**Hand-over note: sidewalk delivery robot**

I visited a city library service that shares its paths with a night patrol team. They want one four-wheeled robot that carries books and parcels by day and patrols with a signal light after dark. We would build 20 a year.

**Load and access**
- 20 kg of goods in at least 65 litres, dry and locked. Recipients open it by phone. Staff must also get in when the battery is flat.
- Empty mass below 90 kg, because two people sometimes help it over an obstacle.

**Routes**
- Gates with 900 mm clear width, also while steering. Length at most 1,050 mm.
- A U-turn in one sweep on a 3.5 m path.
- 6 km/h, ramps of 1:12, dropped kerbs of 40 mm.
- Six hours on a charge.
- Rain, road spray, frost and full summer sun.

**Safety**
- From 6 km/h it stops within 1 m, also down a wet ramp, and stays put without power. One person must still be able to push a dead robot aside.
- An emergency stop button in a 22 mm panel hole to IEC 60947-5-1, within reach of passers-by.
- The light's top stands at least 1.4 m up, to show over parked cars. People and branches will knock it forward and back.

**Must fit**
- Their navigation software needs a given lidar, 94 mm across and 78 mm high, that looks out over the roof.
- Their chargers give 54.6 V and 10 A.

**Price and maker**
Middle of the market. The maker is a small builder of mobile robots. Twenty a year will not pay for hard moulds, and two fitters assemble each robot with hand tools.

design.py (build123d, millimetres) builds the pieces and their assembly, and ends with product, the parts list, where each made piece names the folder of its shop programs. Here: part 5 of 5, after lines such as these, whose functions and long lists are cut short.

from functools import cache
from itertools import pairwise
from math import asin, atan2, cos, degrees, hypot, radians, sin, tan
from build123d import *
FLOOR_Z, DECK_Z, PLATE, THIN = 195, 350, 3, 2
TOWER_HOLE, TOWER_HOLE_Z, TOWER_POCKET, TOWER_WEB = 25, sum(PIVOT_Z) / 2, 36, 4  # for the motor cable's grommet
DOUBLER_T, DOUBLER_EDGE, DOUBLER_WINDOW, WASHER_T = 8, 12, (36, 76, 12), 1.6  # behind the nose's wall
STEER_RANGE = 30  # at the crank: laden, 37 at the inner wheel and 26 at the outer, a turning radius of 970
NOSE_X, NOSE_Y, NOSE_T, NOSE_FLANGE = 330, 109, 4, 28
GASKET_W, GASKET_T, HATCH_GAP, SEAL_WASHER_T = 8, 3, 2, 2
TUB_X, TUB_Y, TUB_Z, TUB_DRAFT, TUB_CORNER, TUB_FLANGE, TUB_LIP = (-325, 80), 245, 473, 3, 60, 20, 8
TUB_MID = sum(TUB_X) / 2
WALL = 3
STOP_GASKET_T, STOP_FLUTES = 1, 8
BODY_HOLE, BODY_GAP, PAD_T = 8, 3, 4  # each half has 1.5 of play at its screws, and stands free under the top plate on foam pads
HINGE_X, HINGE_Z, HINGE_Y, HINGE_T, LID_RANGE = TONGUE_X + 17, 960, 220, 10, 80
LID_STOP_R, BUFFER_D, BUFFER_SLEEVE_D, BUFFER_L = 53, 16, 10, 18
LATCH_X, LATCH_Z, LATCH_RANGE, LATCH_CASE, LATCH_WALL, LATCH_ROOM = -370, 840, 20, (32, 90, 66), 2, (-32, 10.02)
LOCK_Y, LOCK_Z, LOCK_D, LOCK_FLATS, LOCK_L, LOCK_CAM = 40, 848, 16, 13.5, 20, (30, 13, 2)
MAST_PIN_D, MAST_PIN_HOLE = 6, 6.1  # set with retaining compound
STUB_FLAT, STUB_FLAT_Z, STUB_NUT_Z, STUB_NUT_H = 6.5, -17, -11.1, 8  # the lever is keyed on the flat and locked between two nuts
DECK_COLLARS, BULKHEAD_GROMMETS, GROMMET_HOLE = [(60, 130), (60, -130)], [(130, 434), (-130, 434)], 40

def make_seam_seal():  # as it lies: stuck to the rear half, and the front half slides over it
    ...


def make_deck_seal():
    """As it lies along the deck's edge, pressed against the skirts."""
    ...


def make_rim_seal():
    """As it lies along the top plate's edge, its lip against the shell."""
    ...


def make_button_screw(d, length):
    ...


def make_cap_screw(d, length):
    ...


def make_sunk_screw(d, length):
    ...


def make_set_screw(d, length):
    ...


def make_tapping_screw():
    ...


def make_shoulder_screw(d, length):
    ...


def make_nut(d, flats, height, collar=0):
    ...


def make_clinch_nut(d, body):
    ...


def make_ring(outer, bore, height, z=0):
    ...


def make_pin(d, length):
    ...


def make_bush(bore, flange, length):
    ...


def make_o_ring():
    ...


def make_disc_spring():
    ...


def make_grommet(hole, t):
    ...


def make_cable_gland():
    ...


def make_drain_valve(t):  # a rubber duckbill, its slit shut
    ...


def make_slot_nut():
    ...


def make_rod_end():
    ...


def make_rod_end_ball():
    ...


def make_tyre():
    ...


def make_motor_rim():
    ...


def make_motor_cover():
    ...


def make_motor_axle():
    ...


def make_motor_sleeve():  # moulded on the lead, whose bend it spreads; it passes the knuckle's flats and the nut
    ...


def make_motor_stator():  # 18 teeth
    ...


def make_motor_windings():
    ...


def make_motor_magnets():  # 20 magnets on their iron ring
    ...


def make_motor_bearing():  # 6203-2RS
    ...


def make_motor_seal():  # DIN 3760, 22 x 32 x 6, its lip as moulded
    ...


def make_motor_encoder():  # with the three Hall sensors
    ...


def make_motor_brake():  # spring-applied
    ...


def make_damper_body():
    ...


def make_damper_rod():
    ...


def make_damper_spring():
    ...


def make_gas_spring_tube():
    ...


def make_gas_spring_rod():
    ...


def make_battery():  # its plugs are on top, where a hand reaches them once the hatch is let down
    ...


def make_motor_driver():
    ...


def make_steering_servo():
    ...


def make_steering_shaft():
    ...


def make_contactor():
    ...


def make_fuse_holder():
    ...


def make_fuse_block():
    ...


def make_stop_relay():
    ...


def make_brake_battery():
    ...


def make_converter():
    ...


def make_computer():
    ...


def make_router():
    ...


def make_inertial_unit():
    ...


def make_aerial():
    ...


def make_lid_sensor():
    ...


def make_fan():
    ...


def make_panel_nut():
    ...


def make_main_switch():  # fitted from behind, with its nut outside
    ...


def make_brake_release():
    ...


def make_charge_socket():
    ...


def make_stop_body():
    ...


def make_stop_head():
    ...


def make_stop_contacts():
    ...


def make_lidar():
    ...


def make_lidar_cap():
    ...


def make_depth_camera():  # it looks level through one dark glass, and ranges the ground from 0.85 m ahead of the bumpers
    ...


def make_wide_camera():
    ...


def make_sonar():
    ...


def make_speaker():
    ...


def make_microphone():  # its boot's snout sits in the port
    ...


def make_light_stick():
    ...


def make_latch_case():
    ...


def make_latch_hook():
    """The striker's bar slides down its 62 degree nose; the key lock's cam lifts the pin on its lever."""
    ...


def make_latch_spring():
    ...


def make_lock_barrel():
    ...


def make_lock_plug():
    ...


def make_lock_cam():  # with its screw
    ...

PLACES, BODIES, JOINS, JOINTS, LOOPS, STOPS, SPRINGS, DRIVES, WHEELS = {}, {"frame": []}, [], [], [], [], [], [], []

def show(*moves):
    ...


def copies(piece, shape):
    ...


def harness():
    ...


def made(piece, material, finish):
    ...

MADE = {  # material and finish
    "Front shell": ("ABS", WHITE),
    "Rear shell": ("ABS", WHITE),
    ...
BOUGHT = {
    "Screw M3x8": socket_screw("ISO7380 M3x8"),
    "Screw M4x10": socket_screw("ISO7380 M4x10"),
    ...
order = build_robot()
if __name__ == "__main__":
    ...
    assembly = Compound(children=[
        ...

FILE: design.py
        *copies("Screw M4x40", make_button_screw(4, 40)),  # Screw M4x40
        *copies("Screw M4x50", make_cap_screw(4, 50)),  # Screw M4x50
        *copies("Screw M5x10", make_button_screw(5, 10)),  # Screw M5x10
        *copies("Screw M5x12", make_button_screw(5, 12)),  # Screw M5x12
        *copies("Screw M5x16", make_button_screw(5, 16)),  # Screw M5x16
        *copies("Screw M5x30", make_button_screw(5, 30)),  # Screw M5x30
        *copies("Screw M6x16", make_button_screw(6, 16)),  # Screw M6x16
        *copies("Screw M6x25", make_button_screw(6, 25)),  # Screw M6x25
        *copies("Screw M6x30", make_button_screw(6, 30)),  # Screw M6x30
        *copies("Screw M6x35", make_button_screw(6, 35)),  # Screw M6x35
        *copies("Clamp screw", make_cap_screw(6, 25)),  # Clamp screw
        *copies("Screw M8x40", make_button_screw(8, 40)),  # Screw M8x40
        *copies("Screw M8x45", make_cap_screw(8, 45)),  # Screw M8x45
        *copies("Sunk screw M4x16", make_sunk_screw(4, 16)),  # Sunk screw M4x16
        *copies("Sunk screw M5x16", make_sunk_screw(5, 16)),  # Sunk screw M5x16
        *copies("Set screw M3x3", make_set_screw(3, 3)),  # Set screw M3x3
        *copies("Tapping screw", make_tapping_screw()),  # Tapping screw
        *copies("Thin nut M5", make_nut(5, 8, 2.5)),  # Thin nut M5
        *copies("Nut M6", make_nut(6, 10, 5.2)),  # Nut M6
        *copies("Lock nut M4", make_nut(4, 7, 3.2, 1.8)),  # Lock nut M4
        *copies("Jam nut M6", make_nut(6, 10, 3)),  # Jam nut M6
        *copies("Nut M16", make_nut(16, 24, STUB_NUT_H)),  # Nut M16
        *copies("Lock nut M5", make_nut(5, 8, 4.7, 1.5)),  # Lock nut M5
        *copies("Lock nut M6", make_nut(6, 10, 5.2, 1.8)),  # Lock nut M6
        *copies("Lock nut M8", make_nut(8, 13, 6.8, 2.4)),  # Lock nut M8
        *copies("Washer M8", make_ring(16, 8.4, WASHER_T)),  # Washer M8
        *copies("Clinch nut M4", make_clinch_nut(4, 7.9)),  # Clinch nut M4
        *copies("Clinch nut M5", make_clinch_nut(5, 8.7)),  # Clinch nut M5
        *copies("Stud M4x12", make_pin(4, 12)),  # Stud M4x12
        *copies("Stud M4x20", make_pin(4, 20)),  # Stud M4x20
        *copies("Board standoff", make_ring(4.2, 3, 10)),  # Board standoff
        *copies("Insert M4", make_ring(5, 4, 6, -6)),  # Insert M4
        *copies("Insert M5", make_ring(6, 5, 10, -10)),  # Insert M5
        *copies("Lid magnet", make_pin(10, 5)),  # Lid magnet
        *copies("Mast O-ring", make_o_ring()),  # Mast O-ring
        *copies("Pivot screw", make_shoulder_screw(8, 16)),  # Pivot screw
        *copies("Hinge screw", make_shoulder_screw(8, 16)),  # Hinge screw
        *copies("Kingpin screw", make_shoulder_screw(10, 20)),  # Kingpin screw
        *copies("Strut screw", make_shoulder_screw(6, 12)),  # Strut screw
        *copies("Pivot bush", make_bush(8, 15, 7.5)),  # Pivot bush
        *copies("Kingpin bush", make_bush(10, 18, 15)),  # Kingpin bush
        *copies("Mast bush", make_bush(16, 24, 17)),  # Mast bush
        *copies("Friction washer", make_ring(32, 18, 1.5)),  # Friction washer
        *copies("Disc spring", make_disc_spring()),  # Disc spring
        *copies("Drain valve", make_drain_valve(PLATE)),  # Drain valve
        *copies("Nose drain valve", make_drain_valve(NOSE_T)),  # Nose drain valve
        *copies("Cable gland", make_cable_gland()),  # Cable gland
        *copies("Thin grommet", make_grommet(GROMMET_HOLE, THIN)),  # Thin grommet
        *copies("Tower grommet", make_grommet(TOWER_HOLE, TOWER_WEB)),  # Tower grommet
        *copies("Sealing washer", make_ring(16, 5.3, SEAL_WASHER_T)),  # Sealing washer
        *copies("Hatch spacer", make_ring(10, 5.3, HATCH_GAP)),  # Hatch spacer
        *copies("Lid buffer", make_ring(BUFFER_D, BUFFER_SLEEVE_D, BUFFER_L - 1, 0.5)),  # Lid buffer
        *copies("Buffer sleeve", make_ring(BUFFER_SLEEVE_D, 5.3, BUFFER_L)),  # Buffer sleeve
        *copies("Rim seal", make_rim_seal()),  # Rim seal
        *copies("Deck seal", make_deck_seal()),  # Deck seal
        *copies("Seam seal", make_seam_seal()),  # Seam seal
        *copies("Body pad", make_ring(16, 6, PAD_T)),  # Body pad
        *copies("Stay shim", make_ring(16, 5.3, BODY_GAP)),  # Stay shim
        *copies("Mast stop pin", make_pin(MAST_PIN_D, 20)),  # Mast stop pin
        *copies("Slot nut", make_slot_nut()),  # Slot nut
        *copies("Panel nut", make_panel_nut()),  # Panel nut
        *copies("Rod end", make_rod_end()),  # Rod end
        *copies("Rod end ball", make_rod_end_ball()),  # Rod end ball
        *copies("Left-hand rod end", make_rod_end()),  # Left-hand rod end
        *copies("Left-hand rod end ball", make_rod_end_ball()),  # Left-hand rod end ball
        *copies("Left-hand jam nut", make_nut(6, 10, 3)),  # Left-hand jam nut
        *copies("Tyre", make_tyre()),  # Tyre

        *copies("Motor rim", make_motor_rim()),  # Motor rim
        *copies("Motor cover", make_motor_cover()),  # Motor cover
        *copies("Motor axle", make_motor_axle()),  # Motor axle
        *copies("Motor sleeve", make_motor_sleeve()),  # Motor sleeve
        *copies("Motor stator", make_motor_stator()),  # Motor stator
        *copies("Motor windings", make_motor_windings()),  # Motor windings
        *copies("Motor magnets", make_motor_magnets()),  # Motor magnets
        *copies("Motor bearing", make_motor_bearing()),  # Motor bearing
        *copies("Motor seal", make_motor_seal()),  # Motor seal
        *copies("Motor encoder", make_motor_encoder()),  # Motor encoder
        *copies("Motor brake", make_motor_brake()),  # Motor brake
        *copies("Damper body", make_damper_body()),  # Damper body
        *copies("Damper rod", make_damper_rod()),  # Damper rod
        *copies("Damper spring", make_damper_spring()),  # Damper spring
        *copies("Gas spring tube", make_gas_spring_tube()),  # Gas spring tube
        *copies("Gas spring rod", make_gas_spring_rod()),  # Gas spring rod
        *copies("Steering servo", make_steering_servo()),  # Steering servo
        *copies("Steering shaft", make_steering_shaft()),  # Steering shaft
        *copies("Latch case", make_latch_case()),  # Latch case
        *copies("Latch hook", make_latch_hook()),  # Latch hook
        *copies("Latch spring", make_latch_spring()),  # Latch spring
        *copies("Lock barrel", make_lock_barrel()),  # Lock barrel
        *copies("Lock plug", make_lock_plug()),  # Lock plug
        *copies("Lock cam", make_lock_cam()),  # Lock cam
        *copies("Lock barrel nut", make_nut(LOCK_D, 19, 2.5)),  # Lock barrel nut
        *copies("Battery", make_battery()),  # Battery
        *copies("Motor driver", make_motor_driver()),  # Motor driver
        *copies("Contactor", make_contactor()),  # Contactor
        *copies("Stop relay", make_stop_relay()),  # Stop relay
        *copies("Brake battery", make_brake_battery()),  # Brake battery
        *copies("Fuse holder", make_fuse_holder()),  # Fuse holder
        *copies("Fuse block", make_fuse_block()),  # Fuse block
        *copies("Converter 24 V", make_converter()),  # Converter 24 V
        *copies("Converter 12 V", make_converter()),  # Converter 12 V
        *copies("Computer", make_computer()),  # Computer
        *copies("Router", make_router()),  # Router
        *copies("Inertial unit", make_inertial_unit()),  # Inertial unit
        *copies("Aerial", make_aerial()),  # Aerial
        *copies("Lid sensor", make_lid_sensor()),  # Lid sensor
        *copies("Fan", make_fan()),  # Fan
        *copies("Main switch", make_main_switch()),  # Main switch
        *copies("Brake release", make_brake_release()),  # Brake release
        *copies("Charge socket", make_charge_socket()),  # Charge socket
        *copies("Stop button body", make_stop_body()),  # Stop button body
        *copies("Stop button gasket", make_ring(29.5, 22, STOP_GASKET_T + 0.2, -0.2)),  # Stop button gasket
        *copies("Stop button head", make_stop_head()),  # Stop button head
        *copies("Stop button contacts", make_stop_contacts()),  # Stop button contacts
        *copies("Lidar", make_lidar()),  # Lidar
        *copies("Lidar cap", make_lidar_cap()),  # Lidar cap
        *copies("Depth camera", make_depth_camera()),  # Depth camera
        *copies("Wide camera", make_wide_camera()),  # Wide camera
        *copies("Sonar", make_sonar()),  # Sonar
        *copies("Speaker", make_speaker()),  # Speaker
        *copies("Microphone", make_microphone()),  # Microphone
        *copies("Light stick", make_light_stick()),  # Light stick
    ])

    product = {
        "name": "Sidewalk delivery robot",
        "yearly": 20,
        "pieces": {**{piece: made(piece, *entry) for piece, entry in MADE.items()}, **BOUGHT},
        "bodies": BODIES,
        "joins": JOINS,
        "joints": JOINTS,
        "loops": LOOPS,
        "stops": STOPS,
        "springs": SPRINGS,
        "drives": DRIVES,
        "rolls": {"along": [1, 0, 0], "wheels": WHEELS},
        "tools": [{"on": "Cargo tub-1", "at": [TUB_MID, 0, TUB_Z + WALL], "payload_kg": 20}],
        "carries": [{"on": ["Cargo tub-1"], "newtons": 200}],
        # 48 V, 39 A rated and 81 A at the motors' peak, from the battery through the 80 A fuse and the main switch (2 x 10 mm2) to the contactor and the fuse block; the charge socket feeds the pack's own port, fused at 10 A.
        # 48 V behind the contactor and the fuse block: left and right motor driver, 15 A rated and 36 A peak each (40 A fuses, 2 x 4 mm2), and the steering servo, 5 A (7.5 A fuse, 2 x 1 mm2).
        # 48 V ahead of the contactor, through the fuse block: both converters (5 A fuses, 2 x 1 mm2).
        # Each hub motor's own lead (3 phases 1.5 mm2, Hall sensors, encoder, brake coil) leaves its hollow axle and passes a gland in the nose; its contacts are then latched into keyed plugs at the driver.
        # CAN runs from the computer to the left driver, the right driver and the steering servo, whose absolute encoder is its own.
        # 24 V, 6 A, from its converter: the computer (2.5 A), which feeds the cameras and the inertial unit by USB, and the speaker and microphones; and the brake battery (2.5 A at most).
        # 24 V, 5 A fuse, from the brake battery, which feeds nothing else: the four brake coils, 0.5 A each to lift and, cut back by the economiser in each motor, 0.2 A to hold, through the stop relay and its cable to each driver's terminals (2 x 0.5 mm2).
        # 12 V, 8 A, from its converter: the power board, and from its branch fuses lidar, router and the stop circuit, and, each through a transistor, the latch's motor, the lamp and both fans.
        # 5 V, 0.5 A, from the board's regulator: its watchdog, the lid sensor, the latch's switch and four sonars; RS-232 joins it to the computer.
        # Ethernet: lidar and router to the computer; three coaxial cables join the aerials to the router.
        # Two of the stop button's contacts, the watchdog's relay and the brake release's NC contact lie in series with the coils of stop relay and contactor.
        # The stop relay opens both drivers' safe-torque-off inputs and, with two contacts in series, the brake coils, which the drivers' bus cannot feed; the board reads its NC contact.
        # Four brakes give 462 N, as the four motors do: laden and from 2.72 m/s, with the rear tyres at their grip, it stops in 0.9 m on dry paving and 1.0 m on wet.
        # The brake release's NO contact, in series with the stop button's third contact, bridges those two: the robot can be pushed, drives off, only while the key is held and the button is out.
        # That needs neither pack nor main switch: the brake battery holds the brakes off for 2 hours.
        "cables": harness(),
        "order": order,
        "show": show(
            ({"roll": 700}, 1.6),
            ({"steering": STEER_RANGE}, 0.6),
            ({"steering": -STEER_RANGE}, 0.9),
            ({"steering": 0}, 0.5),
            ({"front right suspension": 22, "rear right suspension": 12}, 0.4),
            ({"front right suspension": 0, "rear right suspension": 0, "latch": LATCH_RANGE}, 0.4),
            ({"lid": LID_RANGE}, 1.6),
            ({"lid": 0}, 1),
            ({"latch": 0}, 0.3),
        ),
        "spec": {"grams": 70000, "volts": 48, "watts": 150, "run_hours": 6},
    }
